Hand-over note, after the visit to the laboratory-equipment maker

They build bench instruments and sell them through dealers. The dealers keep asking for a seven-axis collaborative robot arm with a two-finger gripper, to tend instruments beside people. They expect to sell 2,000 a year. It is a premium product: feel and safety come before price, though the dealers will compare it with others.

What they need:
- Reach at least 750 mm from the shoulder, yet also pick from the bench 350 mm from the arm's own upright axis.
- Payload 3 kg at the tool flange, on top of the gripper, anywhere in that reach.
- 150°/s at the four joints nearest the bench, 180°/s at the other three. Repeat within 0.2 mm.
- Notice a push on any link. Be led by hand from near the tool, with an enabling control there.
- On power failure, the flange may drop 20 mm at most. A trapped person must be freed without power, with a simple hand tool at most.
- Two-channel emergency stop.
- Gripper: opens at least 70 mm, at least 60 N per finger, kind to glass and odd shapes. Dealers will want other fingers for some laboratories.
- Under 25 kg complete, so that it can be carried to the bench.

What it must fit:
- Tool flange to ISO 9409-1-50-4-M6.
- Their benches: six M8 threads in two rows 180 mm apart, 90 mm pitch. Foot within 250 x 320 mm; cables may overhang.
- Their cabinet: 48 V, 600 W at most, and a data bus.
- Their depth camera, 42 x 42 x 23 mm, two M3 threads 20 mm apart, looking at the fingertips.

Dry indoor rooms, IP30.

They machine, assemble and test in house, with some printers. Their suppliers cover moulding, every common kind of casting, sheet metal, forging, extrusion, gears, springs, heat treatment, painting and electronics.

---

**What the reach costs at the shoulder**

The shoulder decides this arm. I start with an upper arm of 316 mm and a forearm of 384 mm, both measured along the limb. With both limbs on one centre line, picking 350 mm from the upright axis closes the elbow to about 43°. Two limbs 110 mm thick would then overlap out to 55/tan 21.5° = 140 mm from the elbow. So I set the elbow axis 82.5 mm to one side of both limbs. Fully folded, their centre lines lie 165 mm apart, with 55 mm of air between them. The near pick needs the elbow at about 165° of its 176°.

The offset also helps reach. Shoulder to elbow is √(316² + 82.5²) = 327 mm, elbow to wrist 393 mm, and wrist axis to flange √(88² + 107²) = 138.5 mm: 858 mm in all.

At that stretch 3 kg costs 3 x 9.81 x 0.858 = 25 N m. I estimate 58 N m for the arm and empty hand, so axis 2 must hold 83 N m.

**Seven drives from two sizes**

Belts from the base would lighten the arm, but they stretch, and seven axes of them would fill the limbs. I put a motor in each joint. A planetary gear with 3 arcminutes of play would let the flange wander 0.75 mm at full reach, so every joint gets a strain wave gear.

- Axes 1, 3 and 4: size 20 in its high-torque version, 120 to 1, rated 64 N m; the plain one bears 49, too little for axis 3. The 0.7 N m motor gives 0.7 x 120 x 0.75 = 63 N m, assuming 75 % efficiency. I limit the peak to 87, which needs a short overload.
- Axis 2: the same gear, and a motor 6 mm longer in the stack gives 1.0 x 120 x 0.75 = 90 N m. I limit it to 87 too.
- Axes 5 to 7: size 14, 100 to 1, rated 11 N m, peak 12. The motor could give 21.

At 150 and 180°/s all the motors turn at 3,000 rpm.

The elbow carries the payload at 531 mm, which is 16 N m, and about 42 with the forearm's estimated weight. Axis 3 sees about 52 N m when the forearm sticks out sideways, slightly over the plain gear's 49 but within the motor's 63. At axis 6, 3 kg on the flange is 4 N m, and the wrist and hand add about 4.

One crossed roller bearing, 60 x 76 x 8, carries each large joint. A tilting moment of 83 N m loads it with 2 x 83/0.068 = 2.4 kN, against 8.7 kN. Axis 5 has a small gear but carries the whole forearm, in a barrel that is 110 mm thick anyway, so it gets the large bearing too.

**Feeling a push**

Motor current could reveal a push, but gear friction would hide a light one. I put the sensor after the gear: a thin steel tube that carries all the joint's torque, with strain gauges on it. In the large drives it is 20 mm outside and 17.2 mm inside. At 87 N m the shear stress is 87,000 x 10/7,116 = 122 MPa, and 191 when axis 2's brake slips at 136 N m: modest for 42CrMo4, which yields in shear near 375 when quenched and tempered, yet enough strain to read. A diamond-coated shim where it meets the gear's cup, and in the large drives another at its foot, raise the friction. The cup's screws then carry 210 N m in a large drive and 75 in a small one, above the 136 and 18 at which the brakes slip.

A ground steel tube runs from the output back through the motor and turns an encoder ring beside the board. Each joint thus knows its output angle as well as its motor's. The same tube, 14 mm inside in the large drives and 8 mm in the small ones, takes the 4 mm supply and bus cable from board to board.

**Holding still without power**

A friction brake on the motor shaft needs a magnet strong enough to pull back its whole clamping spring. I let a 2 W solenoid hold up a light pin instead. Without power a spring drives the pin between the six teeth of a star wheel. A dead stop would hammer the gear, so the star slips between two linings: 2 x 0.22 x 130 N x 0.0135 m x 120 = 93 N m at the joint. Axis 2 has a 190 N spring and holds 136 N m, 1.6 times its load.

The price is some free travel. A pin that lands on top of a tooth catches only the next one, up to 60° of motor later: 0.5° of a large joint, 0.6° of a wrist joint. At full stretch, axes 2, 4 and 6 together let the flange sag up to 7.5 + 4.6 + 1.5 = 13.6 mm. With four teeth it would be 20.4 mm, just too much.

A screwdriver under the pin's head frees axes 1 to 4, through plugged 12 mm ports in the shells. The elbow's port lies where its bumper is glued on, so the bumper is notched round it; nobody has to peel it off first. Lifting a pin could also drop the arm on the person, so without power a relay on each joint board shorts its motor's windings. The wrist brakes slip at 18 N m, about 130 N of push at the flange.

**Shells that clamp the drives**

Bolting a large drive to a tubular link needs a ring of screws outside its 96 mm rim, and a fatter arm. I split each link except the flange lengthwise instead. Ribs in the two halves wedge into a groove in the drive's rim, and two keys take the torque: at 136 N m, about 1.5 kN each. Only the outputs of axes 6 and 7 are screwed on, with four M4 each. A drive can be built and tested on the bench, then laid sideways into an open half.

At 2,000 arms a year the half shells are die-cast in A380, with 3.5 mm walls, 3 mm at the wrist. A casting is not accurate enough to hold a bearing round, so ribs and keys carry 0.3 mm of stock and are milled. Links 1 and 2 share one outer shape, and so do 3 and 4. Each elbow link needs a separate inner cover, or the two could not be closed round their drive. On the neck side, where no seam screw fits, a sintered wedge is drawn into the groove.

The drive housings are turned from 6061-T6 and the shafts from 42CrMo4; their fits matter more than their shape. Flat rings are laser-cut. Bumpers, plastic covers, keypad and lens are moulded. Strain wave gears, motors, bearings, seals and solenoids are bought.

**The hand**

A worm gear motor turns one pinion between two racks, so both jaws move alike and the worm holds the grip. Without power it would hold a caught hand too, so the motor's shaft has a slot in its rear end. A screwdriver reaches it from the end of the hand, once the blind grommet there is prised out. 1.8 N m at 12 mm radius is 150 N, or 75 N per jaw before friction; I count on 70. The motor's short peak could double that, and 140 N taken at the very fingertip would put 140 x 0.152 = 21 N m on a jaw's miniature carriage, slightly more than that size usually bears. The controller therefore caps the peak at 100 N per jaw, which is 15 N m. Two miniature rails guide the jaws over 40 mm each.

Rigid fingers would touch glass at a point. Moulded TPU fingers with slanting ribs bend round it. They sit on printed PETG holders, which can be redrawn for a dealer without a new tool. The camera hangs on a flat bracket clamped between hand and flange. Its USB lead runs outside under five straps, since the small tubes are already busy.

**Wiring, assembly and service**

The base board fuses the supply. Each of the two stop channels has the motors brake, then opens its own switch 0.9 s later; the switches lie in series, in both the motor supply and the brake supply.

Assembly runs from the base outward: half shell, drive, cable, other half. Flange, grip and finished hand follow, then the hand's rubber plugs and strips, and the camera's lead and straps come last. Two plugs in the flange let it come off without opening the wrist.

**Check against the brief**

- Reach: met, 858 mm. Near pick at 350 mm: met.
- 3 kg at the flange: reached only for short times. As a continuous hold at full stretch it is missed, 83 N m against 64 rated. Axis 2 needs a larger gear, rated a fifth above 83 N m since the arm's weight is an estimate, which may thicken the shoulder; how the drive and its shells make room for it has to be worked out. The limit of 87 N m leaves only 4 to speed up the loaded arm there, so it must rise with the new gear. Axis 2's motor, with 90 N m, has only 8 % to spare: its heat in that hold is to be tested. In the fingers, about 155 mm further out, 3 kg takes axis 2 just past 87 N m at full stretch, and with the hand level it uses up axis 6's 12 N m. Such loads need a bent arm and a hanging hand.
- Speeds, 0.2 mm repeatability and light-push sensing: to be tested. Sensing on any link is missed at the shoulder: a push there straight toward the upright axis turns no joint and goes unnoticed. The arm cannot cause such a push by moving, so I ask the buyer: is it worth a force sensor under the foot?
- Leading by hand: a grip and enabling buttons sit beside the flange; how lightly the arm follows is to be tested.
- Sag at standstill: not shown yet. The teeth allow 13.6 mm at full stretch. At 750 mm it can still be about 13 mm, when the forearm is turned out sideways and axis 3 adds its share. Of the 20 mm, about 6 are left for what the arm sinks until the pins fall and slips as they catch. That has to be worked out; if 6 mm are too few, more teeth would cut the free travel. In a fast move the limit is missed: stopping from 150°/s within 20 mm takes 126 m/s², so 3 kg alone puts 3 x 126 x 0.858 = 324 N m on axis 2, whose gear bears 191. I ask the buyer whether the limit holds there too; if so, the controller must slow downward moves. A drop during motion is to be tested. Release without power: met with a screwdriver, at the arm's ports and at the end of the hand. How slowly the arm sinks against its shorted motors once a pin is lifted, and how hard the short brakes a moving joint, are to be tested.
- Two-channel stop: built in; its safety level is to be tested.
- Gripper: opening met, 80 mm; the drive gives 70 N per finger by calculation, but whether the soft fingers pass on 60 has to be worked out; if not, they need thicker ribs. Its hold on glass and odd shapes is to be tested.
- Mass: met, 20.8 kg by estimate.
- Foot: met, 222 x 279 mm on the given M8 pattern. The middle pair of bench screws lies partly under the arm's base, so the plate must be bolted down before the arm is set on it. Flange: met, four M6 on a 50 mm circle. Camera: its two M3 fit; the fingertips lie 18° off its axis, which its field of view must cover.
- Supply: met by a cap. Logic, brakes and hand can take 1 A, so the controller holds the motors to 11.5 A; together that is 12.5 A at 48 V, or 600 W. That the cap holds in a fast move, and how fast the loaded arm still is under it, are to be tested. The data bus is CAN FD; whether the cabinet's is too, the buyer must say.
- IP30: missed at the hand. With the jaws open, 9 mm wide slits lie bare beside them. Bellows must close them; folded, they may take at most the 10 mm of opening to spare, and how they fold that small has to be worked out. Rubber plugs close the covers' two 5 mm key holes. The 4.5 mm high gap that each cover leaves above the adapter is open toward the flange and would not hold a plug, so a self-adhesive rubber strip on the adapter fills it. Plugs and strips come out before the hand is taken off, since the flange screws then rise into the gap; new strips are stuck in afterwards. The arm's own seams are under 1 mm.
- Price: not costed yet; that is due before release.

Two more weak spots: the joint ranges rest on the controller alone, with no mechanical end stops; and the camera's outside loops can snag. Each joint needs end stops, and the loops' length and guides have to be worked out over the joints' whole range.

The model that follows has neither axis 2's larger gear nor the bellows nor the end stops yet, and all three hold up its release. Nor has it the force sensor, which waits for the buyer's answer.

design.py (build123d, millimetres) builds the pieces and their assembly, and ends with product, the parts list, where each made piece names the folder of its shop programs. Its other words: bodies: what moves as one, the first standing still; joins: how the copies of a body hold; joints: a tree, each at 0 in the pose drawn; stops: copies that meet at the end of a range; couples: gears, screws, belts and cables; cables: drawn only; order: each copy with the way it comes from, and how far; show: about six seconds of the product at work; stands: false if it is held, hung or bolted down; mounted: what a wall, door or bench holds; yearly: how many are made in a year; spec: the ratings, loads, sizes and flows of such a product; drives: what moves each axis; tools: tool points with their payload; tolerances: datums, sizes and fits that matter, by piece. Part 1 of 4:

FILE: design.py
"""Seven-axis torque-sensing arm with a two-finger hand, fin-ray fingers and a wrist camera."""

import math
from bisect import bisect
from functools import cache
from itertools import accumulate
from types import SimpleNamespace

from build123d import *


# ---------------------------------------------------------------- Skeleton
# Each link's frame has z along the axis that moves it.
PLATE_T = 12
SHOULDER_HEIGHT, UPPER_ARM, FOREARM = 333, 316, 384
ELBOW_OFFSET, WRIST_OFFSET, FLANGE_DISTANCE = 82.5, 88, 107
HAND_TURN = -45
POSE = [0, -59, 0, -128, 0, 69, 45]
LIMITS = [(-166, 166), (-101, 101), (-166, 166), (-176, -4), (-166, 166), (-1, 215), (-166, 166)]
CHAIN = [  # twist, offset and length from one axis to the next
    (0, 0, SHOULDER_HEIGHT), (-90, 0, 0), (90, 0, UPPER_ARM), (90, ELBOW_OFFSET, 0),
    (-90, -ELBOW_OFFSET, FOREARM), (90, 0, 0), (90, WRIST_OFFSET, 0),
]
LINK = [Pos(0, 0, PLATE_T) * Rot(0, 0, -90)]
for (twist, offset_x, length), angle in zip(CHAIN, POSE):
    LINK.append(LINK[-1] * Rot(twist, 0, 0) * Pos(offset_x, 0, length) * Rot(0, 0, angle))
HAND = LINK[7] * Pos(0, 0, FLANGE_DISTANCE) * Rot(0, 0, HAND_TURN)

# Shells are drawn with their stem along -z and their barrel along y. Links 2 and 4 wear the skins of links 1 and 3, turned over.
SHELL = list(LINK)
SHELL[2] = LINK[2] * Rot(-90, 0, 0)
SHELL[4] = LINK[4] * Pos(-ELBOW_OFFSET, 0, 0) * Rot(90, 0, 0)

# ---------------------------------------------------------------- Skin
BARREL_R, WRIST_R = 55, 44
BASE_HEIGHT, BASE_R = 140, 72
SHOULDER_STEM = SHOULDER_HEIGHT - BASE_HEIGHT  # from the shoulder axis to the seam of axis 1 or 3
ELBOW_STEM = UPPER_ARM - SHOULDER_STEM
FOREARM_STEM = FOREARM - ELBOW_STEM
WRIST_SEAM, FLANGE_SEAM = 20, 52  # seams of axes 6 and 7, from the wrist's centre
SHOULDER_DOME, ELBOW_DOME, FOREARM_DOME = 129, 111, 125
ELBOW_FLAT = 100  # where the elbow's cone ends and its white crown begins
TAIL_LENGTH, TAIL_SIDE = 154, ((40, -150), (73, 0))
TOWER_NOSE = 12
# Where the skins are sectioned for lofting: x, y, z of a section's middle, and its tilt about x, then y.
BASE_ROWS = ((-35, 0, -3, 0, 0), (-35, 0, 14, 0, 5), (-34, 0, 30, 0, 10), (-30, 0, 45, 0, 15), (-20, 0, 57, 0, 20), (-10, 0, 68, 0, 24), (-2, 0, 82, 0, 25),
             (0, 0, 100, 0, 19), (0, 0, 120, 0, 10), (0, 0, BASE_HEIGHT + 2, 0, 0))
SHOULDER_ROWS = ((0, 0, -SHOULDER_STEM - 2, 0), (0, 0, -165, 0), (0, -2, -137, 0), (0, -10, -114, 0), (0, -28, -94, 0), (0, -46, -72, 0),
                 (0, -60, -45, -20), (0, -60, -18, -42), (0, -34, -3, -66), (0, 2, 0, -90))
ELBOW_ROWS = ((0, 0, -ELBOW_STEM - 2, 0, 0), (1, 1, -102, -4, 9), (4, 4, -80, -10, 20), (16, 10, -62, -16, 32), (32, 18, -44, -23, 38), (50, 26, -28, -31, 38),
              (66, 36, -15, -42, 30), (74, 53, -8, -57, 19), (79, 76, -4, -74, 9), (81, ELBOW_FLAT, -1, -90, 0))
FOREARM_ROWS = ((0, 0, -FOREARM_STEM - 2, 0), (0, 0, -234, 0), (0, 0, -207, 0), (0, 8, -180, -6), (0, 26, -156, -16), (0, 46, -130, -18), (0, 60, -102, -10), (0, 66, -72, 0),
                (0, 72, -44, 16), (0, 74, -20, 38), (0, 52, -4, 64), (0, WRIST_SEAM - 2, 0, 90))
TOWER_ROWS = tuple((WRIST_OFFSET, y, 0, -90) for y in range(-FLANGE_SEAM - 2, 90, 20))

# ---------------------------------------------------------------- Shells
WALL, WRIST_WALL, TONGUE = 3.5, 3, 1.5
SEAM = 0.4  # each link stops this far short of the plane between two links
FLANK = 20  # of the grooves and ribs, from radial
RIB_SPANS, RIB_PRELOAD = ((-54, 54), (126, 234)), 0.01
# The flanks are relieved beside each key. A rim is thus gripped at four places a quarter turn apart, and its bearing stays round.
RIB_RELIEF, RELIEF_ANGLE = 0.1, 36
RIB_TIP, KEY_FLOOR = 0.3, 0.2  # clear of the groove's root, and of the rim
RIB_WEBS = (14.5, 23, 31)  # cross webs tie the twin ribs together, this far to each side of the key
SEAT_STOCK, RIB_RUN_OUT, KEY_SLOT, KEY_PLAY = 0.3, 0.4, 6, 0.05  # ribs and keys are cast full and milled; a slot frees each flank of a key
WEDGE_X, WEDGE_SCREW, WEDGE_THREAD = (-29, -12), 30, 11.5  # on the neck's side, a wedge clamps each groove of the elbow drive
SLIDEWAY_R, SLIDEWAY_W, SLIDEWAY_DRAFT = 53, 4.4, 2  # the web that the wedge slides on
CLAMP_GAP, CLAMP_LENGTH = 0.4, 35  # the seam stays open beside a drive, so that its screws wedge the ribs into the groove
# Beside a drive the M4 are tightened to 1.2 N m and the M3 to 0.5: 1.5 and 0.8 kN a screw.
SCREW_R, WRIST_SCREW_R = 48.9, 39  # seam screws beside a drive
ELBOW_SEAM = [(0, -76), (3, -51), (10, -41), (31, -37), (57, -10), (74, -2), (ELBOW_OFFSET, 12)]  # x, z of the parting, which follows the widest line
ELBOW_COVER_Z = -72  # the elbow's inner side is a cover of its own
BUMPER_T, BUMPER_START, BUMPER_HOLE, BUMPER_NOTCH = 2.2, 73, 7.5, 15
BUMPER_CREASE = 89, 3.3  # where the elbow's bumper breaks into a steeper cone, and its thickness there
# A screwdriver reaches the brake pins of axes 1 to 4 through plugged ports; the elbow's bumper is notched round its port. The wrist's brakes slip by hand.
PORT_D, PORT_ANGLES = 12, {1: 60, 2: 60, 3: -90, 4: -90}  # seen from the pin
FOREARM_PAD = 50, 45, [(48, 0), (23, -200)]  # radius of the head and of its blend, and x, z along one side of the tongue
FOREARM_WINDOW = 30, 110, [(17, 0), (17, -76), (12, -86), (11, -182)]
FOOT = [(0, 94), (-26, 93.7), (-TAIL_LENGTH + 2, 64)]
FOOT_T, FOOT_DRAFT = 6.5, 0.6
FOOT_SEAT, SPOT_FACE_D = 4.8, 14
FOOT_HOLES = [(x, side * y) for x, y in ((-20, 81), (-138, 55)) for side in (1, -1)]
STAND_HOLES, STAND_SINK = [(x, y) for x in (22, -68, -158) for y in (90, -90)], 8
PLATE_R, PLATE_CENTRE, PLATE_REAR = 111, -22, -190
LIGHT_W, LIGHT_LENGTH, LIGHT_HEIGHT, LIGHT_Y, LIGHT_Z = 8, 66, 7, 69, 52
BASE_SOCKETS = {"main": (-45, -1, 58, 20), "stop": (-34, -1, 28, 12), "enable": (-42, 1, 36, 12), "network": (-74, 1, 42, 20)}  # x, side, z, thread
BASE_BOARD, BASE_BOARD_HOLES = (76, 44), [(x, y) for x in (-24, 24) for y in (-13, 13)]
BASE_BOARD_AT = Location(Plane.YZ.offset(-125)) * Pos(0, 25)
WEB = [(0, -43), (85, -43), (85, 66), (54, 72), (-17, 39)]  # between the two barrels of link 6
WEB_SIDES, WRIST_END, WRIST_CAP_TOP, WRIST_CAP_R = (-19, 31), 40, 56, 27.5
LID_W, LID_CORNER, LID_T = 44, 12, 2
KEYPAD_AT = Pos(WRIST_OFFSET, 71, 0) * Rot(0, 0, -10) * Rot(-90, 0, 0)
KEYPAD_SEAT, KEYPAD_SCREWS = -2.6, [(0, 26.2), (0, -26.2)]  # its board lies on a shelf in each half shell
KEYS, LENS_R = [(17, 0), (0, 17), (-17, 0), (0, -17), (36, 0), (30, 13), (30, -13)], 6
FLANGE_R, FLANGE_BOLT_R, FLANGE_RECESS_R, FLANGE_PIN, FLANGE_THREAD = 31.5, 25, 15.75, 6, 9.5  # ISO 9409-1-50-4-M6
RING_R, RING_BORE_R, SOCKET_Z, GRIP_ANGLE = 43.5, 39, 89, 45
GRIP_ROWS, GRIP_WALL, GRIP_SEAM_END = ((20, 82, 37, 80.5), (88, 44, 22, 86.5)), 2, 56  # reach, width, height and middle at root and tip
GRIP_SEAT, GRIP_SCREW, GRIP_THREAD, GRIP_BOSS_D, GRIP_SPIGOT = 34.5, 20, 14.2, 8, 2  # the boss enters the ring; its M4 has a flat seat inside
SEAT_SLOT = 16, 8
CHANNEL_W, CHANNEL_FLOOR, BUTTON_ANGLE, BUTTON_HOLE, FLANGE_SINK = 12, 94, -25, 3, 4.5
LEAD_PLUG, LEAD_PLUG_R = (5, 10, 12), 17  # the leads of socket and buttons part in the flange's channels
LEAD_Z, CHANNEL_REACH = CHANNEL_FLOOR - LEAD_PLUG[0] / 2, RING_BORE_R - 0.2 - CHANNEL_W / 2
CHANNELS = (CHANNEL_REACH, 180), (CHANNEL_REACH, BUTTON_ANGLE), (GRIP_SEAT - SEAT_SLOT[1], 0)
SEAM_SCREW = {  # boss radius, radius under the head, and the head's height over the seam
    4: SimpleNamespace(d=4, boss=4.7, well=3.7, seat=8, length=16),
    3: SimpleNamespace(d=3, boss=3.8, well=3, seat=6, length=12),
}
CLEARANCE = {2: 2.4, 2.5: 2.9, 3: 3.4, 4: 4.5, 6: 6.6, 8: 9}
PITCH = {2: 0.4, 2.5: 0.45, 3: 0.5, 4: 0.7, 6: 1, 8: 1.25}
CAP_HEAD = {2: (3.8, 1.5), 2.5: (4.5, 2), 3: (5.5, 2.5), 4: (7, 3), 6: (10, 5), 8: (13, 6)}  # ISO 4762, class 12.9: head and key
LOW_HEAD = {6: (4, 4)}  # DIN 7984: height and key

# ---------------------------------------------------------------- Drives
# z = 0 is the seam between two links; the motor lies toward +z, the output toward -z. Radii end in _r, heights in _z.
# The shells close a large output rim by 0.027 on the diameter. Its race has 0.02 to 0.05 of play for that, and is held by its faces.
LARGE_RIMS = dict(  # the grooved rims with their main bearing
    rim_r=48, root_r=44, rim_w=14, root_w=7.6, notch=12, waist_r=38, output_z=-9,
    bearing=(60, 76, 8), bearing_kn=8.7, bearing_grams=48, race_play=0.01, lip=3, neck_thread=58, bolt=3, bolt_length=20, bolt_r=41, bolts=12,
)
SMALL_RIMS = dict(
    rim_r=38, root_r=35, rim_w=12, root_w=6.4, notch=10, waist_r=29, output_z=-8,
    bearing=(50, 61, 5), bearing_kn=2.3, bearing_grams=16, race_play=0, lip=2, neck_thread=48, bolt=2.5, bolt_length=16, bolt_r=32.75, bolts=8,
)
LARGE = SimpleNamespace(  # axes 1, 3 and 4: the gear set bears 64 N m on average, 113 at peak and 191 in a stop; the motor gives 63
    **LARGE_RIMS, name="Large", gear_set="high-torque cup component set 20", ratio=120, rated=63, peak=87, speed=150, gear_z=23, floor_z=-11, seal_r=21, inner_seal_r=11,
    ring_r=33, ring_z=(7, 17), ring_bolt_r=29.8, ring_bolts=16, ring_bolt_length=16, cup_r=25.4, boss_r=16, boss_bore_r=10, cup_bolt_r=12.7, cup_bolts=12,
    torsion_r=10, foot_r=21.5, foot_z=-50, foot_bolt_r=17.5, cone_r=24, tube_r=8, tube_bolt_r=11.4,
    stator_r=32.5, gap_r=19, stack_z=(34, 48), winding=4.5, motor_torque=0.7, motor_grams=(300, 75),
    case_z=57.5, case_r=44, case_bolt=3, case_bolt_r=40.5, case_bolt_length=10,
    lower_bearing=(25, 37, 7), upper_bearing=(20, 32, 7), rotor_seat_r=12, pin_r=25.5, clutch_r=15, clutch_newtons=130,
)
SMALL = SimpleNamespace(  # axes 6 and 7
    **SMALL_RIMS, name="Small", gear_set="cup component set 14", ratio=100, rated=11, peak=12, speed=180, gear_z=18, floor_z=-10, seal_r=16, inner_seal_r=7,
    ring_r=24, ring_z=(8, 15), ring_bolt_r=21.3, ring_bolts=6, ring_bolt_length=12, cup_r=17.8, boss_r=12, boss_bore_r=6.5, cup_bolt_r=9.1, cup_bolts=6,
    torsion_r=6.5, foot_r=17, foot_z=-29, foot_bolt_r=13.7, cone_r=30, tube_r=5, tube_bolt_r=8,
    stator_r=25, gap_r=14.5, stack_z=(30.5, 40.5), winding=3.5, motor_torque=0.28, motor_grams=(130, 33),
    case_z=49, case_r=35, case_bolt=2.5, case_bolt_r=32.5, case_bolt_length=8,
    lower_bearing=(17, 26, 5), upper_bearing=(15, 24, 5), rotor_seat_r=9, pin_r=21, clutch_r=11.5, clutch_newtons=40,
)
SHOULDER_DRIVE = SimpleNamespace(**vars(LARGE) | dict(  # axis 2: a longer motor and a stronger brake
    name="Shoulder", rated=64, stack_z=(34, 54), case_z=63.5, motor_torque=1.0, motor_grams=(400, 103), clutch_newtons=190,
))
FOREARM_DRIVE = SimpleNamespace(**vars(SMALL) | LARGE_RIMS | dict(name="Forearm", gear_z=17))  # axis 5 carries the forearm on the large bearing
# The sizes whose pieces a drive uses: its housings, its bearing with the two rings, its motor with the gear set, and all the rest.
for size, shared in ((LARGE, [LARGE] * 4), (SMALL, [SMALL] * 4), (SHOULDER_DRIVE, (LARGE, LARGE, SHOULDER_DRIVE, LARGE)), (FOREARM_DRIVE, (FOREARM_DRIVE, LARGE, SMALL, SMALL))):
    size.housings, size.rings, size.motor, size.kind = shared
FIT, WIDE_FIT, GLUE, PRESS = 0.015, 0.035, 0.025, 0.015  # on the radius: the play of small and of large pilots, a bond line, a press fit
CLOSE_FIT = 0.005  # play on the radius of the motor cover's pilot, and of the bearing that slides in it
ONE_CHUCKING, RUN_OUT, SQUARENESS = 0.01, 0.025, 0.015  # position of seats that are cut in one holding and in two, and of a bore to its face
PIN_PRESS, SEAT_PRESS = 0.02, 0.01  # on the diameter: a dowel's hole is reamed under size, a bearing's seat ground to k5 or bored to M6
CAM_PRESS = 0.02  # on the diameter: the wave generator holds over 10 N m, and its cam swells by 0.008 at most
RACE_CLAMP = 0.3  # the flange ring stands this far off the output housing, so that its bolts clamp even an outer race 0.12 under width
# The flange ring's bolts are tightened crosswise to 0.6 N m, and no further: the ring works as a spring, and the gap stays open.
COVER_T, COVER_PILOT, BOSS_T, WHEEL_T, BOARD_T, SPACER_LENGTH, SPACER_STUD, SPACER_THREAD = 3, 2.5, 3, 2, 1.6, 12, 4, 6
BOARD_R, BOARD_BORE_R, SPACER_R, CARRIER_R, TRACK_HEIGHT = 35, 8.5, 22, 9.5, 8
# Each encoder ring has two tracks of 32 and 31 pole pairs on a steel hub; their field dies away within 2 mm, so that it reaches only its own sensor.
MAGNET_R, MAGNET_H, MAGNET_GAP, SENSOR_R, SET_SCREW_Z, SET_SCREW_LENGTH = 14.5, 4.2, 1.3, 11.4, 1.7, 4
SOLENOID_R, SOLENOID_LENGTH, SOLENOID_THREAD, SOLENOID_PITCH, LOCK_PIN_R = 6, 18, 7, 0.75, 2
PIN_STROKE, PIN_TAIL_R, RELEASE_R, RELEASE_T, BLADE_GAP = 2.5, 1, 4, 1.5, 0.7  # the pin's tail has a head, which a screwdriver lifts
LINING_T, SHIM_T, LOCK_TEETH, TOOTH_REACH = 0.5, 0.15, 6, 1.5
PRESSURE_PLATE_T, SETTING_SHIM_T, HUB_FLAT, HUB_PLAY = 1, 0.5, 0.7, 0.1  # two flats on the brake hub key the pressure plate
RETAINER_T, RETAINER_CLAMP, RETAINER_THREAD, BEARING_LIP = 1, 0.15, 5.5, 1.3  # the lower bearing stands proud of its seat, so that the retainer clamps it
INNER_SEAL_W, O_RING_CORD, O_RING_GROOVE = 3, 1.5, (1.2, 1.9)  # on the sensor tube, above and below the gear's grease
TUBE_WALL, TUBE_LIP, TUBE_FLANGE_T, TUBE_THREAD, TRACK_PLAY = 1, 1, 3.5, 3.1, 0.05  # the tube stands between lips in its flange and in its encoder ring
TORSION_FILLET, GAUGE_HOLE = 1.5, 1.6
STATOR_PIN, STATOR_KEYWAY = (2, 4), (2.1, 1.2)  # a dowel clocks the stator, and with it the plug
LOCK_ANGLE, LEAD_ANGLE, SPACER_ANGLE = 90, 210, 30
PLUG_R, PLUG_ANGLES = 28, {"in": 297, "out": 243, "gauge": 340, "lock": 122, "keypad": 180, "buttons": 55}  # sockets on the joint board
PHASE_R, MOTOR_PLUG_DEPTH, PLUG_SLOT = 26, 5.2, (22.2, 12)  # the plug on the stator
BUS_D = 4  # from board to board: two FEP cores of 1 mm2, one of 0.25 mm2 and a data pair, drawn as one cable
BUS_PLUG, SIGNAL_PLUG, BUTTON_PLUG, PHASE_PLUG = (6, 15, 7), (4, 8.5, 5), (4, 11.5, 5), (8, 11, 6)  # depth, width and height
LINK_BOLT_R, LINK_BOLT_ANGLE = 24, 22.5  # four M4 in a small output, for links 6 and 7
NOTCH_R, NOTCH_DEPTH, NUT_T, FLANGE_RING_TOP, TUBE_CHAMFER = 2.2, 1.5, 6.5, 3.5, 0.6
for size in (LARGE, SMALL, SHOULDER_DRIVE, FOREARM_DRIVE):
    size.top_z = size.gear_z + size.rim_w / 2
    size.bearing_z = size.output_z - size.bearing[2] / 2
    size.end_z = size.foot_z - 6
    size.bore_r = size.tube_r + 0.6
    size.hub_r = size.lower_bearing[0] / 2 - 0.5
    size.brake_seat_r = size.upper_bearing[0] / 2 + 0.5
    size.wheel_seat_r = size.brake_seat_r + 1.5
    size.magnet_seat_r = size.upper_bearing[0] / 2 - 0.4
    size.ring_thread = 2 * size.case_bolt + 0.8
    size.foot_seat_z = size.foot_z - SHIM_T * (size.kind is LARGE)
    size.gauge_hole_r = size.torsion_r + TORSION_FILLET + GAUGE_HOLE / 2 + 0.1
    size.nose_z = size.ring_z[0] - INNER_SEAL_W
    size.lower_z = size.ring_z[1] + 3.5
    size.retainer_bolt_r = size.lower_bearing[1] / 2 + 2.5
    size.upper_z = size.case_z + 7 - size.upper_bearing[2]
    size.rotor_z = (size.stack_z[0] - 1, size.stack_z[1] + 1)
    size.wheel_z = size.case_z - 2 - WHEEL_T
    size.pressure_z = size.wheel_z - LINING_T - PRESSURE_PLATE_T
    size.board_z = size.case_z + COVER_T + SPACER_LENGTH
    size.magnet_z = size.board_z - MAGNET_GAP - MAGNET_H
    size.tube_z = (size.end_z, size.board_z + BOARD_T + TRACK_HEIGHT)
    size.lead_r = size.pin_r + 2.95
DRIVE_SIZE = dict(enumerate((LARGE, SHOULDER_DRIVE, LARGE, LARGE, FOREARM_DRIVE, SMALL, SMALL), 1))

# ---------------------------------------------------------------- Hand
# z runs from the flange toward the fingertips, y along the jaws' travel.
STROKE = 40
BRACKET_T, ADAPTER_T = 4, 8
CAMERA, CAMERA_X, CAMERA_HOLES = (42, 42, 23), 61, 20
HAND_TOP, HAND_BOTTOM, HAND_HALF_WIDTHS, HAND_HALF_DEPTHS, HAND_WALL = 5, 68, (93, 102), (30, 21), 2.5
STRIP_LENGTH, STRIP_W, STRIP_Z, PANEL_DEPTH = 140, 10, 22, 0.8
HAND_LEAD_D, HAND_LEAD_Z = 3.5, 32
FRAME_W, FRAME_T, FRAME_HALF, FRAME_MITRE, DRIVER_HOLE = 36, 4, 88, 15, 6
FRAME_Z = (BRACKET_T + ADAPTER_T, BRACKET_T + ADAPTER_T + FRAME_W)
FRAME_BOLTS = [(x, y) for x in (-10, 10) for y in (-20, 20)]
# The two flange screws are captive under the covers, with room to lift; a key reaches each through a hole beside the jaws.
ADAPTER_SINK, ADAPTER_WINDOW, KEY_HOLE, FLANGE_SCREW = 6, 16.6, 5, 14
RAIL_SEAT, RAIL_GROOVE, MOTOR_PILOT, JAW_LIP = 0.6, 9.08, (12, 2), (2, 1.5)  # a groove, a pilot and a lip set the distance from pinion to rack
RAIL_Z, MOTOR_SINK = FRAME_Z[1] - RAIL_SEAT, 2
MOTOR_BOLTS = [(x, y) for x in (-9, 9) for y in (-9, 21)]
COVER_POSTS = [(-40, 21), (40, 21)]  # y, z
HAND_BOARD, HAND_BOARD_HOLES = (56, 30), [(-21, -9), (24, 9)]
HAND_BOARD_AT = Pos(2, -50, FRAME_Z[1] - FRAME_T - 4) * Rot(180, 0, 90)
RAIL_Y, RAIL_HOLES, RAIL, RAIL_SINK = (5, 87), (15, 35, 55, 75), (9, 6.5), 3.5  # miniature rail 9
CARRIAGE_Y, CARRIAGE, CARRIAGE_HOLES = 66, (20, 39.9, 10), (15, 16)  # its long carriage
JAW_STOP = (7.6, CARRIAGE_Y + CARRIAGE[1] / 2 + CAP_HEAD[3][0] / 2)
JAW_Y, JAW_Z, JAW_T, BLADE_T, BLADE_END = (53.5, 81), RAIL_Z + CARRIAGE[2], 7, 8, 85
MODULE, PINION_TEETH, BACKLASH, RACK_W, RACK_Y, RACK_GAPS = 1, 24, 0.08, 6, (-8, 81), range(-2, 16)
JAW_SINK, RACK_SCREWS, HOLDER_SCREWS = 3.8, (63.3, 68.7), [(57.5, 79.5), (66.5, 79.5)]
PITCH_R, RACK_Z = MODULE * PINION_TEETH / 2, JAW_Z + 3.8
FINGER_W, FINGER_ROOT, FINGER_TIP, PAD_T, CHEEK_T = 26, 89, 213, 1.5, 5
FINGER_BACK = [(80, FINGER_ROOT), (78, 120), (81, 127), (76, 136), (65, 168), (45, FINGER_TIP)]
FINGER_SCREWS = [(76, 93.5), (46, 93.5), (76, 127)]
FIN_ANGLE, FIN_PITCH, FIN_SLOT = 40, 6.2, 3.2
CAMERA_CABLE_D, STRAP_W, STRAP_T = 4.5, 13, 1.5

UP = (Align.CENTER, Align.CENTER, Align.MIN)
DOWN = (Align.CENTER, Align.CENTER, Align.MAX)


# ================================================================ Sketching helpers
def chamfered(profile):
    """The corners of a profile; a third number at a corner is its chamfer."""
    points = []
    for before, corner, after in zip([profile[-1], *profile], profile, [*profile[1:], profile[0]]):
        if len(corner) == 2:
            points.append(corner)
            continue
        for other in (before, after):
            share = corner[2] / math.dist(corner[:2], other[:2])
            points.append(tuple(c + (o - c) * share for c, o in zip(corner[:2], other)))
    return points


def revolved(profile, angle=360):
    """A profile of (radius, height) turned about z."""
    with BuildPart() as body:
        with BuildSketch(Plane.XZ.rotated((0, 0, -angle / 2 if angle < 360 else 0))):
            with BuildLine():
                Polyline(*chamfered(profile), close=True)
            make_face()
        revolve(axis=Axis.Z, revolution_arc=angle)
    return body.part


def ring(inner_r, outer_r, low, high):
    return revolved([(inner_r, low), (outer_r, low), (outer_r, high), (inner_r, high)])


def frustum(first, second):
    """Flat sides between two rectangles on z, each given by height, length and width."""
    (low, a, b), (high, c, d) = first, second
    return Solid.make_wedge(a, high - low, b, (a - c) / 2, (b - d) / 2, (a + c) / 2, (b + d) / 2, Plane((-a / 2, b / 2, low), (1, 0, 0), (0, -1, 0)))


def polar(radius, angle):
    return radius * math.cos(math.radians(angle)), radius * math.sin(math.radians(angle))


def circle_of(radius, count, start=0):
    return [polar(radius, start + k * 360 / count) for k in range(count)]


def blind_thread(d, depth):
    """What drill and tap take out below z = 0: the thread, and the core hole two pitches deeper."""
    core_r, floor = (d - PITCH[d]) / 2, -depth - 2 * PITCH[d]
    return revolved([(0, 2), (d / 2, 2), (d / 2, -depth), (core_r, -depth), (core_r, floor), (0, floor - 0.36 * core_r)])


# ================================================================ Skins
# A skin is a link's outer shape, given as the distance of a point from it.


def joined(a, b, size):
    """Distance to two bodies with a fillet of about this size between them."""
    return min(a, b) - size * max(1 - abs(a - b) / size, 0) ** 3 / 6


def trimmed(a, b, size):
    """Distance to what two bodies share, with its edge rounded."""
    return -joined(-a, -b, size)


def rod(p, start, end, start_r, end_r):
    """Distance to a round-ended rod."""
    way = [b - a for a, b in zip(start, end)]
    t = min(max(sum((c - a) * w for c, a, w in zip(p, start, way)) / sum(w * w for w in way), 0), 1)
    return math.dist(p, [a + t * w for a, w in zip(start, way)]) - start_r - (end_r - start_r) * t * t * (3 - 2 * t)


def slope(u, v, first, second):
    """Distance to the line through two points; the body lies on its left."""
    du, dv = second[0] - first[0], second[1] - first[1]
    return ((u - first[0]) * dv - (v - first[1]) * du) / math.hypot(du, dv)


def crown(r, height, top, radius):
    """Distance to a shallow dome."""
    return (height - top + r * r / (2 * radius)) / math.hypot(1, r / radius)


def base_skin(x, y, z):
    """A flared column, and a low tail that narrows toward the rear."""
    r = math.hypot(x, y)
    column = joined(r - BARREL_R, slope(r, z, (BASE_R, 0), (BARREL_R, 112)), 4)
    back = min(x, 0) ** 2 / math.hypot(x, 5)
    tail = trimmed(slope(abs(y), -back, *TAIL_SIDE), slope(-back, z + y * y / 600, (0, 104), (-140, 56)), 14)
    tail = trimmed(tail, slope(x - y * y / 400, z, (-140, 56), (-TAIL_LENGTH, 0)), 20)
    return joined(column, tail + max(x, 0) ** 2 / 40, 6 + 24 * math.exp(-(((z - 108) / 24) ** 2)))


def shoulder_skin(x, y, z):
    """Links 1 and 2: a stem, a swept neck scooped out for the next link, and a domed barrel."""
    p, r = (x, y, z), math.hypot(x, z)
    stem = rod(p, (0, 0, -300), (0, 0, -122), BARREL_R, BARREL_R)
    neck = rod(p, (0, -8, -118), (0, -68, -8), 40, 50)
    scoop = joined(-slope(-z, y, (73, -22), (117, 55)), y + 16, 20) + x * x / 400
    dome = trimmed(slope(r, -y, (BARREL_R, 84), (38, 115)), crown(r, -y, SHOULDER_DOME, 48), 4)
    barrel = trimmed(r - BARREL_R, dome, 10)
    return joined(trimmed(joined(stem, neck, 16), scoop, 20), barrel, 14)


def elbow_skin(x, y, z):
    """Links 3 and 4: a ball-ended stem, a slanting neck and the offset barrel."""
    p, r = (x, y, z), math.hypot(x - ELBOW_OFFSET, z)
    stem = rod(p, (0, 0, -300), (0, 0, -70), BARREL_R, BARREL_R)
    neck = rod(p, (3, 0, -69), (86, 58, -9), 49, 43)
    barrel = trimmed(r - BARREL_R - min(y - 2, 0) ** 3 / 700, slope(r, y, (BARREL_R, 76), (36, ELBOW_FLAT)), 10)
    barrel = trimmed(barrel, -y - 20, 26)
    return joined(joined(stem, neck, 18), barrel, 14)


def crowned_elbow(x, y, z):
    return max(elbow_skin(x, y, z), crown(math.hypot(x - ELBOW_OFFSET, z), y, ELBOW_DOME, 72))


def forearm_skin(x, y, z):
    """Link 5: a barrel that narrows into a one-sided arm, and the head round axis 6."""
    p, r = (x, y, z), math.hypot(x, z)
    stem = rod(p, (0, 0, -400), (0, 0, -168), BARREL_R, BARREL_R)
    arm = rod(p, (0, 14, -190), (0, 78, -14), 38, 33)
    scoop = joined(slope(-z, y, (102, 52), (184, -55)), 41 - y, 24) + x * x / 200
    head = trimmed(slope(r, y, (WRIST_R, 101), (28, 121)), crown(r, y, FOREARM_DOME, 90), 6)
    head = trimmed(r - WRIST_R + max(y - 60, 0) ** 2 / 1200, head, 8)
    return joined(trimmed(joined(stem, arm, 16), scoop, 34), head, 22)


def tower_skin(x, y, z):
    """Link 6 round axis 7: it swells forward above the flange, and narrows toward the keypad."""
    radius = WRIST_R - 5.5 * (max(y + 10, 0) / 85) ** 2
    swell = min(max((y + 40) / 32, 0), 1)
    nose = TOWER_NOSE * swell * swell * (3 - 2 * swell)
    ahead = x - WRIST_OFFSET
    return math.hypot(ahead * radius / (radius + nose) if ahead > 0 else ahead, z) - radius


def skin_point(skin, plane, turn, level):
    """Where a ray from the plane's origin meets the skin; a level below 0 gives the inside of a wall."""
    ray = list(zip(plane.origin, plane.x_dir * math.cos(math.tau * turn) + plane.y_dir * math.sin(math.tau * turn)))
    reach = 0
    for _ in range(60):
        point = [start + reach * way for start, way in ray]
        left = level - skin(*point)
        if abs(left) < 1e-3:
            break
        reach += left
    return point


def outline(skin, plane, level=0, count=48):
    """The skin's section in a plane whose origin lies inside it, through evenly spaced points."""
    rough = [skin_point(skin, plane, k / count / 2, level) for k in range(2 * count + 1)]
    run = [0, *accumulate(map(math.dist, rough, rough[1:]))]
    spots = [(bisect(run, s := run[-1] * k / count) - 1, s) for k in range(count)]
    points = 2 * [Vector(skin_point(skin, plane, (i + (s - run[i]) / (run[i + 1] - run[i])) / count / 2, level)) for i, s in spots]
    third = count // 3
    ways = {k: ((points[k + 1] - points[k - 1]) * 8 - points[k + 2] + points[k - 2]) / 12 for k in range(0, count + 1, third)}
    edges = []
    for k in range(0, count, third):  # three arcs that meet at a trace of an angle, so that a loft pairs their ends
        start = ways[k] * 0.98 + (points[k + 1] - points[k]) * 0.02
        edges.append(Edge.make_spline(points[k : k + third + 1], [start, ways[k + third]], parameters=list(range(third + 1)), scale=False))
    return Wire(edges)


@cache
def lofted(skin, rows, level=0, steps=5):
    """A solid lofted through sections of the skin. Rows: x, y, z of a section's middle, and its tilt about x, then y."""
    ends = [[2 * a - b for a, b in zip(rows[i], rows[k])] for i, k in ((0, 1), (-1, -2))]
    rows, stations = [ends[0], *rows, ends[1]], []
    for k in range((len(rows) - 3) * steps + 1):
        i = min(k // steps, len(rows) - 4)
        t = k / steps - i
        weights = ((1 - t) ** 3, 3 * t**3 - 6 * t * t + 4, -3 * t**3 + 3 * t * t + 3 * t + 1, t**3)
        stations.append([sum(w * row[c] for w, row in zip(weights, rows[i:])) / 6 for c in range(len(rows[0]))])
    return Solid.make_loft([outline(skin, Plane(Pos(x, y, z) * Rot(tilt, sum(lean), 0) * Rot(0, 0, 171)), level) for x, y, z, tilt, *lean in stations])


# ================================================================ Drive cartridges
def groove_half_width(size, radius):
    return size.root_w / 2 + (radius - size.root_r) * math.tan(math.radians(FLANK))


def grooved_rim(size, middle):
    """The rim that a link clamps, from its lower face to its upper one."""
    face, mouth, root = size.rim_w / 2, groove_half_width(size, size.rim_r), size.root_w / 2
    return [
        (size.rim_r, middle - face, 0.4), (size.rim_r, middle - mouth), (size.root_r, middle - root),
        (size.root_r, middle + root), (size.rim_r, middle + mouth), (size.rim_r, middle + face, 0.4),
    ]


def rim_notches(size, middle):
    """Two notches for the link's keys, which carry the torque."""
    with BuildSketch(Plane.XY.offset(middle)) as notches:
        with PolarLocations(size.root_r - NOTCH_DEPTH + 5, 2):
            RectangleRounded(10, size.notch, NOTCH_R)
    return notches.sketch


def gear_housing_profile(size):
    seat_r, thread_r, waist_r = size.bearing[0] / 2, size.neck_thread / 2, size.waist_r
    shoulder, end, under_rim = size.bearing_z + size.bearing[2], size.bearing_z - 7, size.top_z - size.rim_w
    relief = size.bearing_z + 0.2
    return [
        (size.seal_r - 1.5, end), (thread_r, end, 0.7), (thread_r, relief - 2), (thread_r - 0.8, relief - 2), (thread_r - 0.8, relief),
        (seat_r, relief, 0.3), (seat_r, shoulder), (seat_r + size.lip, shoulder), (seat_r + size.lip, -2), (waist_r, 4), (waist_r, under_rim - 4),
        (waist_r + 4, under_rim), *grooved_rim(size, size.gear_z),
        (size.ring_r, size.top_z, 0.5), (size.ring_r, size.ring_z[0]), (size.cup_r + 1, size.ring_z[0]), (size.cup_r + 1, size.floor_z - 0.2),
        (size.seal_r, size.floor_z - 0.2, 0.5), (size.seal_r, size.floor_z - 5), (size.seal_r - 1.5, size.floor_z - 5),
    ]


def make_gear_housing(size):
    with BuildPart() as housing:
        add(revolved(gear_housing_profile(size)))
        extrude(rim_notches(size, size.gear_z), size.rim_w / 2, both=True, mode=Mode.SUBTRACT)
        with Locations((0, 0, size.top_z)), PolarLocations(size.case_bolt_r, 4, 45):
            add(blind_thread(size.case_bolt, size.case_bolt_length - 2), mode=Mode.SUBTRACT)
        with Locations((0, 0, size.ring_z[0])), PolarLocations(size.ring_bolt_r, size.ring_bolts):
            add(blind_thread(size.case_bolt, size.ring_thread), mode=Mode.SUBTRACT)
    return housing.part


def flange_ring_profile(size):
    race_r, race_z, face = size.bearing[1] / 2, size.bearing_z + size.bearing[2], size.output_z + size.rim_w / 2 + RACE_CLAMP
    return [
        (race_r - size.lip, race_z), (race_r - WIDE_FIT, race_z, 0.4), (race_r - WIDE_FIT, face), (size.root_r, face, 0.3),
        (size.root_r, FLANGE_RING_TOP, 0.3), (size.waist_r + 0.6, FLANGE_RING_TOP), (race_r - size.lip, -0.8),
    ]


def make_flange_ring(size):
    with BuildPart() as flange:
        add(revolved(flange_ring_profile(size)))
        with PolarLocations(size.bolt_r, size.bolts, 180 / size.bolts):
            Hole(size.bolt / 2)
    return flange.part


def threaded_ring_profile(size):
    inner_r, outer_r, top = size.neck_thread / 2, size.bearing[0] / 2 + size.lip, size.bearing_z
    return [(inner_r, top - NUT_T), (outer_r, top - NUT_T, 0.3), (outer_r, top, 0.3), (inner_r, top)]


def make_threaded_ring(size):
    with BuildPart() as nut:
        add(revolved(threaded_ring_profile(size)))
        with Locations((0, 0, size.bearing_z)), PolarLocations(size.bearing[0] / 2 + size.lip + 0.5, 4):
            Hole(2)  # for a pin spanner
    return nut.part


def output_housing_profile(size):
    race_r, under_rim = size.bearing[1] / 2 + size.race_play, size.output_z - size.rim_w / 2
    skirt_r, knee = size.bolt_r - CAP_HEAD[size.bolt][0] / 2 - 0.5, size.bearing_z - 8
    cone = [(size.cone_r, size.foot_z + 2), (skirt_r, knee - 1)] if size.cone_r < skirt_r else []
    return [
        (size.tube_bolt_r + 2.4, size.end_z), (size.cone_r, size.end_z, 0.5), *cone, (skirt_r, under_rim), *grooved_rim(size, size.output_z),
        (race_r, under_rim + size.rim_w, 0.3), (race_r, size.bearing_z), (race_r - size.lip, size.bearing_z), (race_r - size.lip, knee),
        (size.foot_r, size.foot_z + 3.5), (size.foot_r, size.foot_seat_z), (size.tube_bolt_r + 2.4, size.foot_seat_z),
    ]


def make_output_housing(size):
    with BuildPart() as housing:
        add(revolved(output_housing_profile(size)))
        extrude(rim_notches(size, size.output_z), size.rim_w / 2, both=True, mode=Mode.SUBTRACT)
        with PolarLocations(size.bolt_r, size.bolts, 180 / size.bolts):
            Hole(CLEARANCE[size.bolt] / 2)
        with PolarLocations(size.foot_bolt_r, size.cup_bolts):
            Hole(CLEARANCE[3] / 2)
        if size is SMALL:
            with PolarLocations(LINK_BOLT_R, 4, LINK_BOLT_ANGLE):
                Hole(2)
    return housing.part


def torque_shaft_profile(size):
    """A thin tube between two flanges: all of the joint's torque twists it."""
    pilot_r, top = size.boss_bore_r - FIT, size.floor_z
    groove_r, groove_z = size.tube_r + O_RING_GROOVE[0], size.foot_z + O_RING_GROOVE[1]
    return [
        (groove_r, size.foot_z, 0.2), (size.foot_r - FIT, size.foot_z, 0.5), (size.foot_r - FIT, size.foot_z + 5), (size.torsion_r, size.foot_z + 5),
        (size.torsion_r, top - 5.5), (size.boss_r, top - 5.5), (size.boss_r, top - SHIM_T, 0.5), (pilot_r, top - SHIM_T), (pilot_r, top + 2.5, 0.3),
        (size.bore_r, top + 2.5), (size.bore_r, groove_z), (groove_r, groove_z),
    ]


def make_torque_shaft(size):
    with BuildPart() as shaft:
        add(revolved(torque_shaft_profile(size)))
        fillet(shaft.edges().filter_by(GeomType.CIRCLE).filter_by(lambda edge: math.isclose(edge.radius, size.torsion_r)), TORSION_FILLET)
        with Locations((0, 0, size.floor_z)), PolarLocations(size.cup_bolt_r, size.cup_bolts):
            Hole(1.5, 6)
        with Locations((0, 0, size.foot_z)):
            with PolarLocations(size.foot_bolt_r, size.cup_bolts):
                Hole(1.5, 6)
            with Locations(polar(size.gauge_hole_r, 90)):
                Hole(GAUGE_HOLE / 2, 6)  # the gauges' lead
            with PolarLocations(size.tube_bolt_r, 3, 30), Locations(Rot(180, 0, 0)):
                add(blind_thread(2, TUBE_THREAD), mode=Mode.SUBTRACT)
    return shaft.part


def make_clamp_ring(size):
    with BuildPart() as washer:
        with BuildSketch():
            Circle(size.boss_r + 0.5)
            Circle(size.bore_r, mode=Mode.SUBTRACT)
            with PolarLocations(size.cup_bolt_r, size.cup_bolts):
                Circle(CLEARANCE[3] / 2, mode=Mode.SUBTRACT)
        extrude(amount=WHEEL_T)
    return washer.part


def friction_shim(inner_r, outer_r, bolt_r, bolts):
    with BuildPart() as shim:
        with BuildSketch():
            Circle(outer_r - 0.5)
            Circle(inner_r + 0.1, mode=Mode.SUBTRACT)
            with PolarLocations(bolt_r, bolts):
                Circle(CLEARANCE[3] / 2, mode=Mode.SUBTRACT)
        extrude(amount=SHIM_T)
    return shim.part


def make_friction_shim(size):
    """Between cup and shaft. With its friction of 0.4 the screws carry 210 N m in a large drive, and 75 in a small one."""
    return friction_shim(size.boss_bore_r, size.boss_r, size.cup_bolt_r, size.cup_bolts)


def make_foot_shim():
    """Between a large drive's shaft and its output housing, where the screws then carry 289 N m."""
    return friction_shim(LARGE.tube_bolt_r + 2.4, LARGE.foot_r, LARGE.foot_bolt_r, LARGE.cup_bolts)


def tube_flange_profile(size):
    bore_r, rim_r, face, end = size.tube_r - PRESS, size.tube_bolt_r + 2.4 - FIT, size.foot_z, size.tube_z[0]
    lip_r, hub_r = size.tube_r - TUBE_WALL, size.tube_r + 0.9
    return [
        (lip_r, end, TUBE_CHAMFER), (hub_r, end), (hub_r, face - TUBE_FLANGE_T), (rim_r, face - TUBE_FLANGE_T), (rim_r, face, 0.3),
        (bore_r, face, 0.3), (bore_r, end + TUBE_LIP), (lip_r, end + TUBE_LIP),
    ]


def make_tube_flange(size):
    with BuildPart() as flange:
        add(revolved(tube_flange_profile(size)))
        with Locations((0, 0, size.foot_z)):
            with PolarLocations(size.tube_bolt_r, 3, 30):
                Hole(CLEARANCE[2] / 2)
            with Locations(polar(size.gauge_hole_r, 90)):
                Hole(GAUGE_HOLE / 2)
    return flange.part


def sensor_tube_profile(size):
    low, high, bore_r = size.tube_z[0] + TUBE_LIP, size.tube_z[1] - TUBE_LIP, size.tube_r - TUBE_WALL
    return [(bore_r, low), (size.tube_r, low, 0.4), (size.tube_r, high, 0.4), (bore_r, high)]


def make_sensor_tube(size):
    """Ground for the seal. Tubes are sorted by length, and each drive takes one that sets its encoder ring 0.35 over the sensors."""
    return revolved(sensor_tube_profile(size))


def make_gauge_sleeve():
    """Shields the strain gauges of a long output."""
    return ring(LARGE.foot_r - 1.5, LARGE.foot_r - 0.5, LARGE.foot_z + 5, LARGE.bearing_z - 8)


def motor_housing_profile(size):
    """The lower bearing's seat opens toward the gear, so that it is cut in one holding with the spigot."""
    pocket_r, bore_r, low = (size.lower_bearing[1] - SEAT_PRESS) / 2, size.stator_r + GLUE, size.lower_z + RETAINER_CLAMP
    wall_r, flare_r, floor = size.stator_r + 2.5, size.stator_r + 5, size.stack_z[0] - size.winding - 0.8
    shoulder = size.lower_z + size.lower_bearing[2]
    return [
        (pocket_r, low, 0.4), (size.ring_r, low, 0.5), (size.ring_r, size.top_z), (size.case_r, size.top_z, 0.3),
        (size.case_r, size.top_z + COVER_T), (wall_r, size.top_z + COVER_T), (wall_r, size.case_z - 11), (flare_r, size.case_z - 8.5), (flare_r, size.case_z, 0.3),
        (bore_r, size.case_z, 0.3), (bore_r, size.stack_z[0]), (size.stator_r - 1.2, size.stack_z[0]), (size.stator_r - 1.2, floor),
        (pocket_r - BEARING_LIP, floor), (pocket_r - BEARING_LIP, shoulder), (pocket_r, shoulder),
    ]


def stator_pin_place(size):
    """The dowel's inner end, with z pointing out."""
    return Rot(0, 0, LEAD_ANGLE) * Pos(size.stator_r - STATOR_KEYWAY[1] + 0.2, 0, sum(size.stack_z) / 2) * Rot(0, 90, 0)


def make_motor_housing(size):
    with BuildPart() as housing:
        add(revolved(motor_housing_profile(size)))
        with Locations((0, 0, size.top_z)), PolarLocations(size.case_bolt_r, 4, 45):
            Hole(CLEARANCE[size.case_bolt] / 2)
        with Locations((0, 0, size.case_z)), PolarLocations(size.stator_r + 2.5, 3, 0):
            add(blind_thread(2.5, 5.8), mode=Mode.SUBTRACT)
        with Locations(Pos(0, 0, size.lower_z + RETAINER_CLAMP) * Rot(180, 0, 0)), PolarLocations(size.retainer_bolt_r, 3):
            add(blind_thread(2, RETAINER_THREAD), mode=Mode.SUBTRACT)
        with Locations(stator_pin_place(size)):
            Cylinder((STATOR_PIN[0] - PIN_PRESS) / 2, STATOR_PIN[1], align=UP, mode=Mode.SUBTRACT)
    return housing.part


def make_bearing_retainer(size):
    """Clamps the lower bearing's outer ring, which takes the wave generator's thrust both ways."""
    with BuildPart() as retainer:
        with BuildSketch():
            Circle(size.retainer_bolt_r + 2.7)
            Circle(size.lower_bearing[1] / 2 - BEARING_LIP, mode=Mode.SUBTRACT)
            with PolarLocations(size.retainer_bolt_r, 3):
                Circle(CLEARANCE[2] / 2, mode=Mode.SUBTRACT)
        extrude(amount=RETAINER_T)
    return retainer.part


def motor_cover_profile(size):
    pocket_r, spigot_r, face = size.upper_bearing[1] / 2 + CLOSE_FIT, size.stator_r + GLUE - CLOSE_FIT, size.case_z
    return [
        (pocket_r, face - 1, 0.4), (spigot_r - 1.5, face - 1), (spigot_r - 1.5, face - COVER_PILOT), (spigot_r, face - COVER_PILOT, 0.3),
        (spigot_r, face), (size.stator_r + 5, face), (size.stator_r + 5, face + COVER_T, 0.3),
        (pocket_r + 2.3, face + COVER_T), (pocket_r + 2.3, face + 9, 0.5), (pocket_r - 2.5, face + 9), (pocket_r - 2.5, face + 7.7), (pocket_r, face + 7.7),
    ]


def make_motor_cover(size):
    with BuildPart() as cover:
        add(revolved(motor_cover_profile(size)))
        with Locations((0, 0, size.case_z)):
            with PolarLocations(size.stator_r + 2.5, 3, 0):
                Hole(CLEARANCE[2.5] / 2)
            with PolarLocations(SPACER_R, 3, SPACER_ANGLE):
                Hole(1.5)
            with Locations(polar(size.pin_r, LOCK_ANGLE)):
                Hole(SOLENOID_THREAD / 2)
        with BuildSketch(Plane.XY.offset(size.case_z)), PolarLocations(PLUG_SLOT[0] + 10, 1, LEAD_ANGLE):
            RectangleRounded(20, PLUG_SLOT[1], NOTCH_R)
        extrude(amount=COVER_T, both=True, mode=Mode.SUBTRACT)
    return cover.part


def motor_shaft_profile(size):
    """The lower bearing lies between the collar and the wave generator's hub. The inner seal sits in the nose."""
    lower_r, upper_r = ((bore + SEAT_PRESS) / 2 for bore, *_ in (size.lower_bearing, size.upper_bearing))
    hub_z, collar_z, top = size.lower_z + 0.3, size.lower_z + size.lower_bearing[2], size.magnet_z + MAGNET_H - 1
    cam_r, rotor_r, brake_r, magnet_r = size.hub_r + CAM_PRESS / 2, size.rotor_seat_r - GLUE, size.brake_seat_r + PRESS, size.magnet_seat_r - FIT
    return [
        (size.inner_seal_r, size.nose_z, 0.3), (cam_r, size.nose_z, 0.3), (cam_r, hub_z), (lower_r, hub_z), (lower_r, collar_z), (lower_r + 1.5, collar_z),
        (lower_r + 1.5, size.rotor_z[0]), (rotor_r, size.rotor_z[0]), (rotor_r, size.rotor_z[1]), (brake_r, size.rotor_z[1]), (brake_r, size.upper_z - 0.3, 0.3),
        (upper_r, size.upper_z - 0.3), (upper_r, size.magnet_z), (magnet_r, size.magnet_z), (magnet_r, top, 0.3), (size.bore_r, top),
        (size.bore_r, size.nose_z + INNER_SEAL_W), (size.inner_seal_r, size.nose_z + INNER_SEAL_W),
    ]


def make_motor_shaft(size):
    return revolved(motor_shaft_profile(size))


def make_lock_wheel(size):
    """A hardened star that the lock pin catches. It slips between two linings, at 136 N m on axis 2, 93 on the other large axes and 18 on the small ones."""
    with BuildPart() as wheel:
        with BuildSketch():
            Circle(size.pin_r - LOCK_PIN_R - 0.5)
            with PolarLocations(size.pin_r + TOOTH_REACH - 3, LOCK_TEETH):
                RectangleRounded(6, 6, 0.8)
            Circle(size.wheel_seat_r, mode=Mode.SUBTRACT)
        extrude(amount=WHEEL_T)
    return wheel.part


def brake_hub_profile(size):
    """The star turns on its sleeve, and is pressed against its flange; the upper bearing stands on it."""
    sleeve_r, face = size.wheel_seat_r - WIDE_FIT, size.wheel_z + WHEEL_T + LINING_T
    return [
        (size.brake_seat_r, size.rotor_z[1], 0.3), (sleeve_r, size.rotor_z[1], 0.4), (sleeve_r, face), (size.clutch_r, face), (size.clutch_r, face + 1.1),
        (size.brake_seat_r + 1.2, face + 1.1), (size.brake_seat_r + 1.2, size.upper_z), (size.brake_seat_r, size.upper_z),
    ]


def make_brake_hub(size):
    with BuildPart() as hub:
        add(revolved(brake_hub_profile(size)))
        with Locations((0, 0, size.wheel_z)), PolarLocations(size.wheel_seat_r, 2):
            Box(2 * HUB_FLAT, 2 * size.wheel_seat_r, size.wheel_z - size.rotor_z[1], align=DOWN, mode=Mode.SUBTRACT)
    return hub.part


def make_pressure_plate(size):
    """Slides on the hub's flats, and carries the lower lining."""
    with BuildSketch() as bore:
        Circle(size.wheel_seat_r + HUB_PLAY)
        Rectangle(2 * (size.wheel_seat_r - HUB_FLAT + HUB_PLAY), 2 * size.clutch_r, mode=Mode.INTERSECT)
    with BuildPart() as plate:
        with BuildSketch():
            Circle(size.clutch_r)
            add(bore.sketch, mode=Mode.SUBTRACT)
        extrude(amount=PRESSURE_PLATE_T)
    return plate.part

def make_track(bore_r=CARRIER_R + TRACK_PLAY):
    """The plain bearing of the output encoder ring. Its bore is reamed, and it is centred on the ring before its screws are tightened."""
    with BuildPart() as track:
        with BuildSketch(Plane.XY.offset(TRACK_HEIGHT)):
            Circle(MAGNET_R)
            with PolarLocations(SPACER_R - 6, 3, SPACER_ANGLE):
                SlotCenterToCenter(12, 7.5)
        extrude(amount=-2)
        with PolarLocations(SPACER_R, 3, SPACER_ANGLE):
            Cone(3.2, 3.4, TRACK_HEIGHT - 2, align=UP)
            Cone(1.8, 1.7, TRACK_HEIGHT, align=UP, mode=Mode.SUBTRACT)
        Hole(bore_r)
    return track.part


def make_joint_board():
    with BuildPart() as board:
        with BuildSketch():
            Circle(BOARD_R)
            Circle(BOARD_BORE_R, mode=Mode.SUBTRACT)
            with PolarLocations(SMALL.pin_r + 10, 1, LOCK_ANGLE):
                SlotCenterToCenter(20, 2 * SOLENOID_R + 1, mode=Mode.SUBTRACT)
            with PolarLocations(SPACER_R, 3, SPACER_ANGLE):
                Circle(1.6, mode=Mode.SUBTRACT)
        extrude(amount=BOARD_T)
    return board.part


# ---------------------------------------------------------------- Bought parts of a drive
def make_rigid_ring(size):
    with BuildPart() as spline:
        low, high = size.ring_z
        add(revolved([(size.cup_r + 0.05, low), (size.ring_r, low, 0.5), (size.ring_r, high, 0.5), (size.cup_r + 0.05, high)]))
        with PolarLocations(size.ring_bolt_r, size.ring_bolts):
            Hole(CLEARANCE[size.case_bolt] / 2)
    return spline.part


def make_flexspline(size):
    wall_r, floor, (teeth, top) = size.cup_r - 0.7, size.floor_z, size.ring_z
    with BuildPart() as cup:
        add(revolved([
            (size.boss_bore_r, floor, 0.4), (size.boss_r, floor), (size.boss_r, floor + 1), (wall_r + 0.35, floor + 1, 1.2), (wall_r + 0.35, teeth),
            (size.cup_r - 0.1, teeth), (size.cup_r - 0.1, top), (wall_r, top), (wall_r, floor + 1.4, 1), (size.boss_r, floor + 1.4),
            (size.boss_r, floor + BOSS_T), (size.boss_bore_r, floor + BOSS_T),
        ]))
        with PolarLocations(size.cup_bolt_r, size.cup_bolts):
            Hole(CLEARANCE[3] / 2)
    return cup.part


def make_wave_generator(size):
    low, high, race_r = size.ring_z[0] + 0.5, size.ring_z[1] - 0.5, size.cup_r - 0.8
    return revolved([
        (size.hub_r, low), (race_r, low, 0.5), (race_r, high), (race_r - 1.2, high), (race_r - 1.2, high - 2), (race_r - 4.5, high - 2), (race_r - 4.5, high),
        (size.hub_r + 2, high), (size.hub_r + 2, size.lower_z), (size.hub_r, size.lower_z, 0.3),
    ])


def make_roller_ring(size, outer):
    """One ring of a slim crossed roller bearing; the rollers are the ridge on the inner one."""
    bore, outside, width = size.bearing
    pitch_r, middle, ridge = (bore + outside) / 4, width / 2, width / 4
    if outer:
        lip_r = pitch_r + 0.1
        return revolved([(lip_r, 0), (outside / 2, 0, 0.5), (outside / 2, width, 0.5), (lip_r, width), (lip_r, middle + ridge), (lip_r + ridge, middle), (lip_r, middle - ridge)])
    return revolved([(bore / 2, 0, 0.5), (pitch_r, 0), (pitch_r, middle - ridge), (pitch_r + ridge, middle), (pitch_r, middle + ridge), (pitch_r, width), (bore / 2, width, 0.5)])


def make_ball_ring(bearing, outer):
    bore, outside, width = bearing
    split_r = (bore + 0.32 * (outside - bore)) / 2
    if outer:
        return revolved([(split_r + 0.05, 0.3), (outside / 2 - 2, 0.3), (outside / 2 - 2, 0), (outside / 2, 0, 0.3), (outside / 2, width, 0.3),
                         (outside / 2 - 2, width), (outside / 2 - 2, width - 0.3), (split_r + 0.05, width - 0.3)])
    return revolved([(bore / 2, 0, 0.3), (split_r, 0), (split_r, width), (bore / 2, width, 0.3)])


def make_wave_spring(size):
    race_r = size.upper_bearing[1] / 2
    return ring(race_r - 2.2, race_r - 0.5, size.case_z + 7, size.case_z + 7.9)


def make_clutch_spring(size):
    return ring(size.wheel_seat_r + 0.2, size.clutch_r, size.rotor_z[1] + SETTING_SHIM_T, size.pressure_z)


def make_setting_shim(size):
    """Chosen from 0.3 to 0.7 thick to suit its spring, which sets the slip torque within 5 %."""
    return ring(size.wheel_seat_r + 0.1, size.clutch_r, 0, SETTING_SHIM_T)


def make_lining(size):
    return ring(size.wheel_seat_r + 0.1, size.clutch_r, 0, LINING_T)


def make_lip_seal(size):
    """Drawn free: its lip is smaller than the shaft, and its case larger than the bore."""
    low, lip_r, case_r = size.floor_z - 5, size.boss_r - 0.2, size.seal_r + 0.1
    return revolved([(lip_r + 0.8, low), (case_r, low, 0.4), (case_r, low + 4), (case_r - 1, low + 4), (case_r - 1, low + 1),
                     (lip_r + 1.6, low + 1), (lip_r + 1, low + 3.6), (lip_r, low + 3.4), (lip_r, low + 2.8)])


def make_inner_seal(size):
    """Turns with the motor shaft, with its lip toward the grease. Drawn free, like the outer one."""
    low, back, lip_r, case_r = size.nose_z, size.nose_z + INNER_SEAL_W, size.tube_r - 0.15, size.inner_seal_r + 0.05
    return revolved([(lip_r + 0.7, low + 0.3), (lip_r + 1.1, back - 0.8), (case_r - 0.6, back - 0.8), (case_r - 0.6, low), (case_r, low),
                     (case_r, back, 0.3), (lip_r + 0.6, back), (lip_r, low + 0.9), (lip_r, low + 0.5)])


def make_o_ring(size):
    with BuildPart() as o_ring:
        Torus(size.tube_r + O_RING_CORD / 2, O_RING_CORD / 2)
    return o_ring.part


def make_stator(size):
    (low, high), coil_r = size.stack_z, (size.gap_r + 0.8, size.stator_r - 2)
    with BuildPart() as stator:
        add(ring(*coil_r, low - size.winding, high + size.winding))
        with Locations((0, 0, low)), PolarLocations(size.stator_r / 2 + 5, 12, 15):
            Box(size.stator_r, 1, 60, mode=Mode.SUBTRACT)  # between the twelve coils
        add(revolved([(size.gap_r, low), (size.stator_r, low, 0.3), (size.stator_r, high), (size.gap_r, high)]))
        with Locations((size.stator_r, 0, low)):
            Box(2 * STATOR_KEYWAY[1], STATOR_KEYWAY[0], high - low, align=UP, mode=Mode.SUBTRACT)
    return stator.part


def make_motor_plug(size):
    """It stands on the stator on two legs, with the phase wires between them, and enters its socket as the board is seated."""
    under = size.case_z - 1.2
    foot = size.stack_z[1] + size.winding * (size.lead_r < size.stator_r - 2)
    with BuildPart() as plug:
        with BuildSketch(Plane.XY.offset(size.case_z + 0.3)), Locations((PHASE_R, 0)):
            RectangleRounded(MOTOR_PLUG_DEPTH, PHASE_PLUG[1], 1.5)
        extrude(amount=size.board_z - PHASE_PLUG[2] - size.case_z - 0.3)
        for low, turn, span in ((under, 0, 22), (foot, -8.5, 5), (foot, 8.5, 5)):
            corners = [(-0.8, low), (0.8, low), (0.8, size.case_z + 2), (-0.8, size.case_z + 2)]
            with Locations(Rot(0, 0, turn)):
                add(revolved([(size.lead_r + r, z) for r, z in corners], span))
    return plug.part
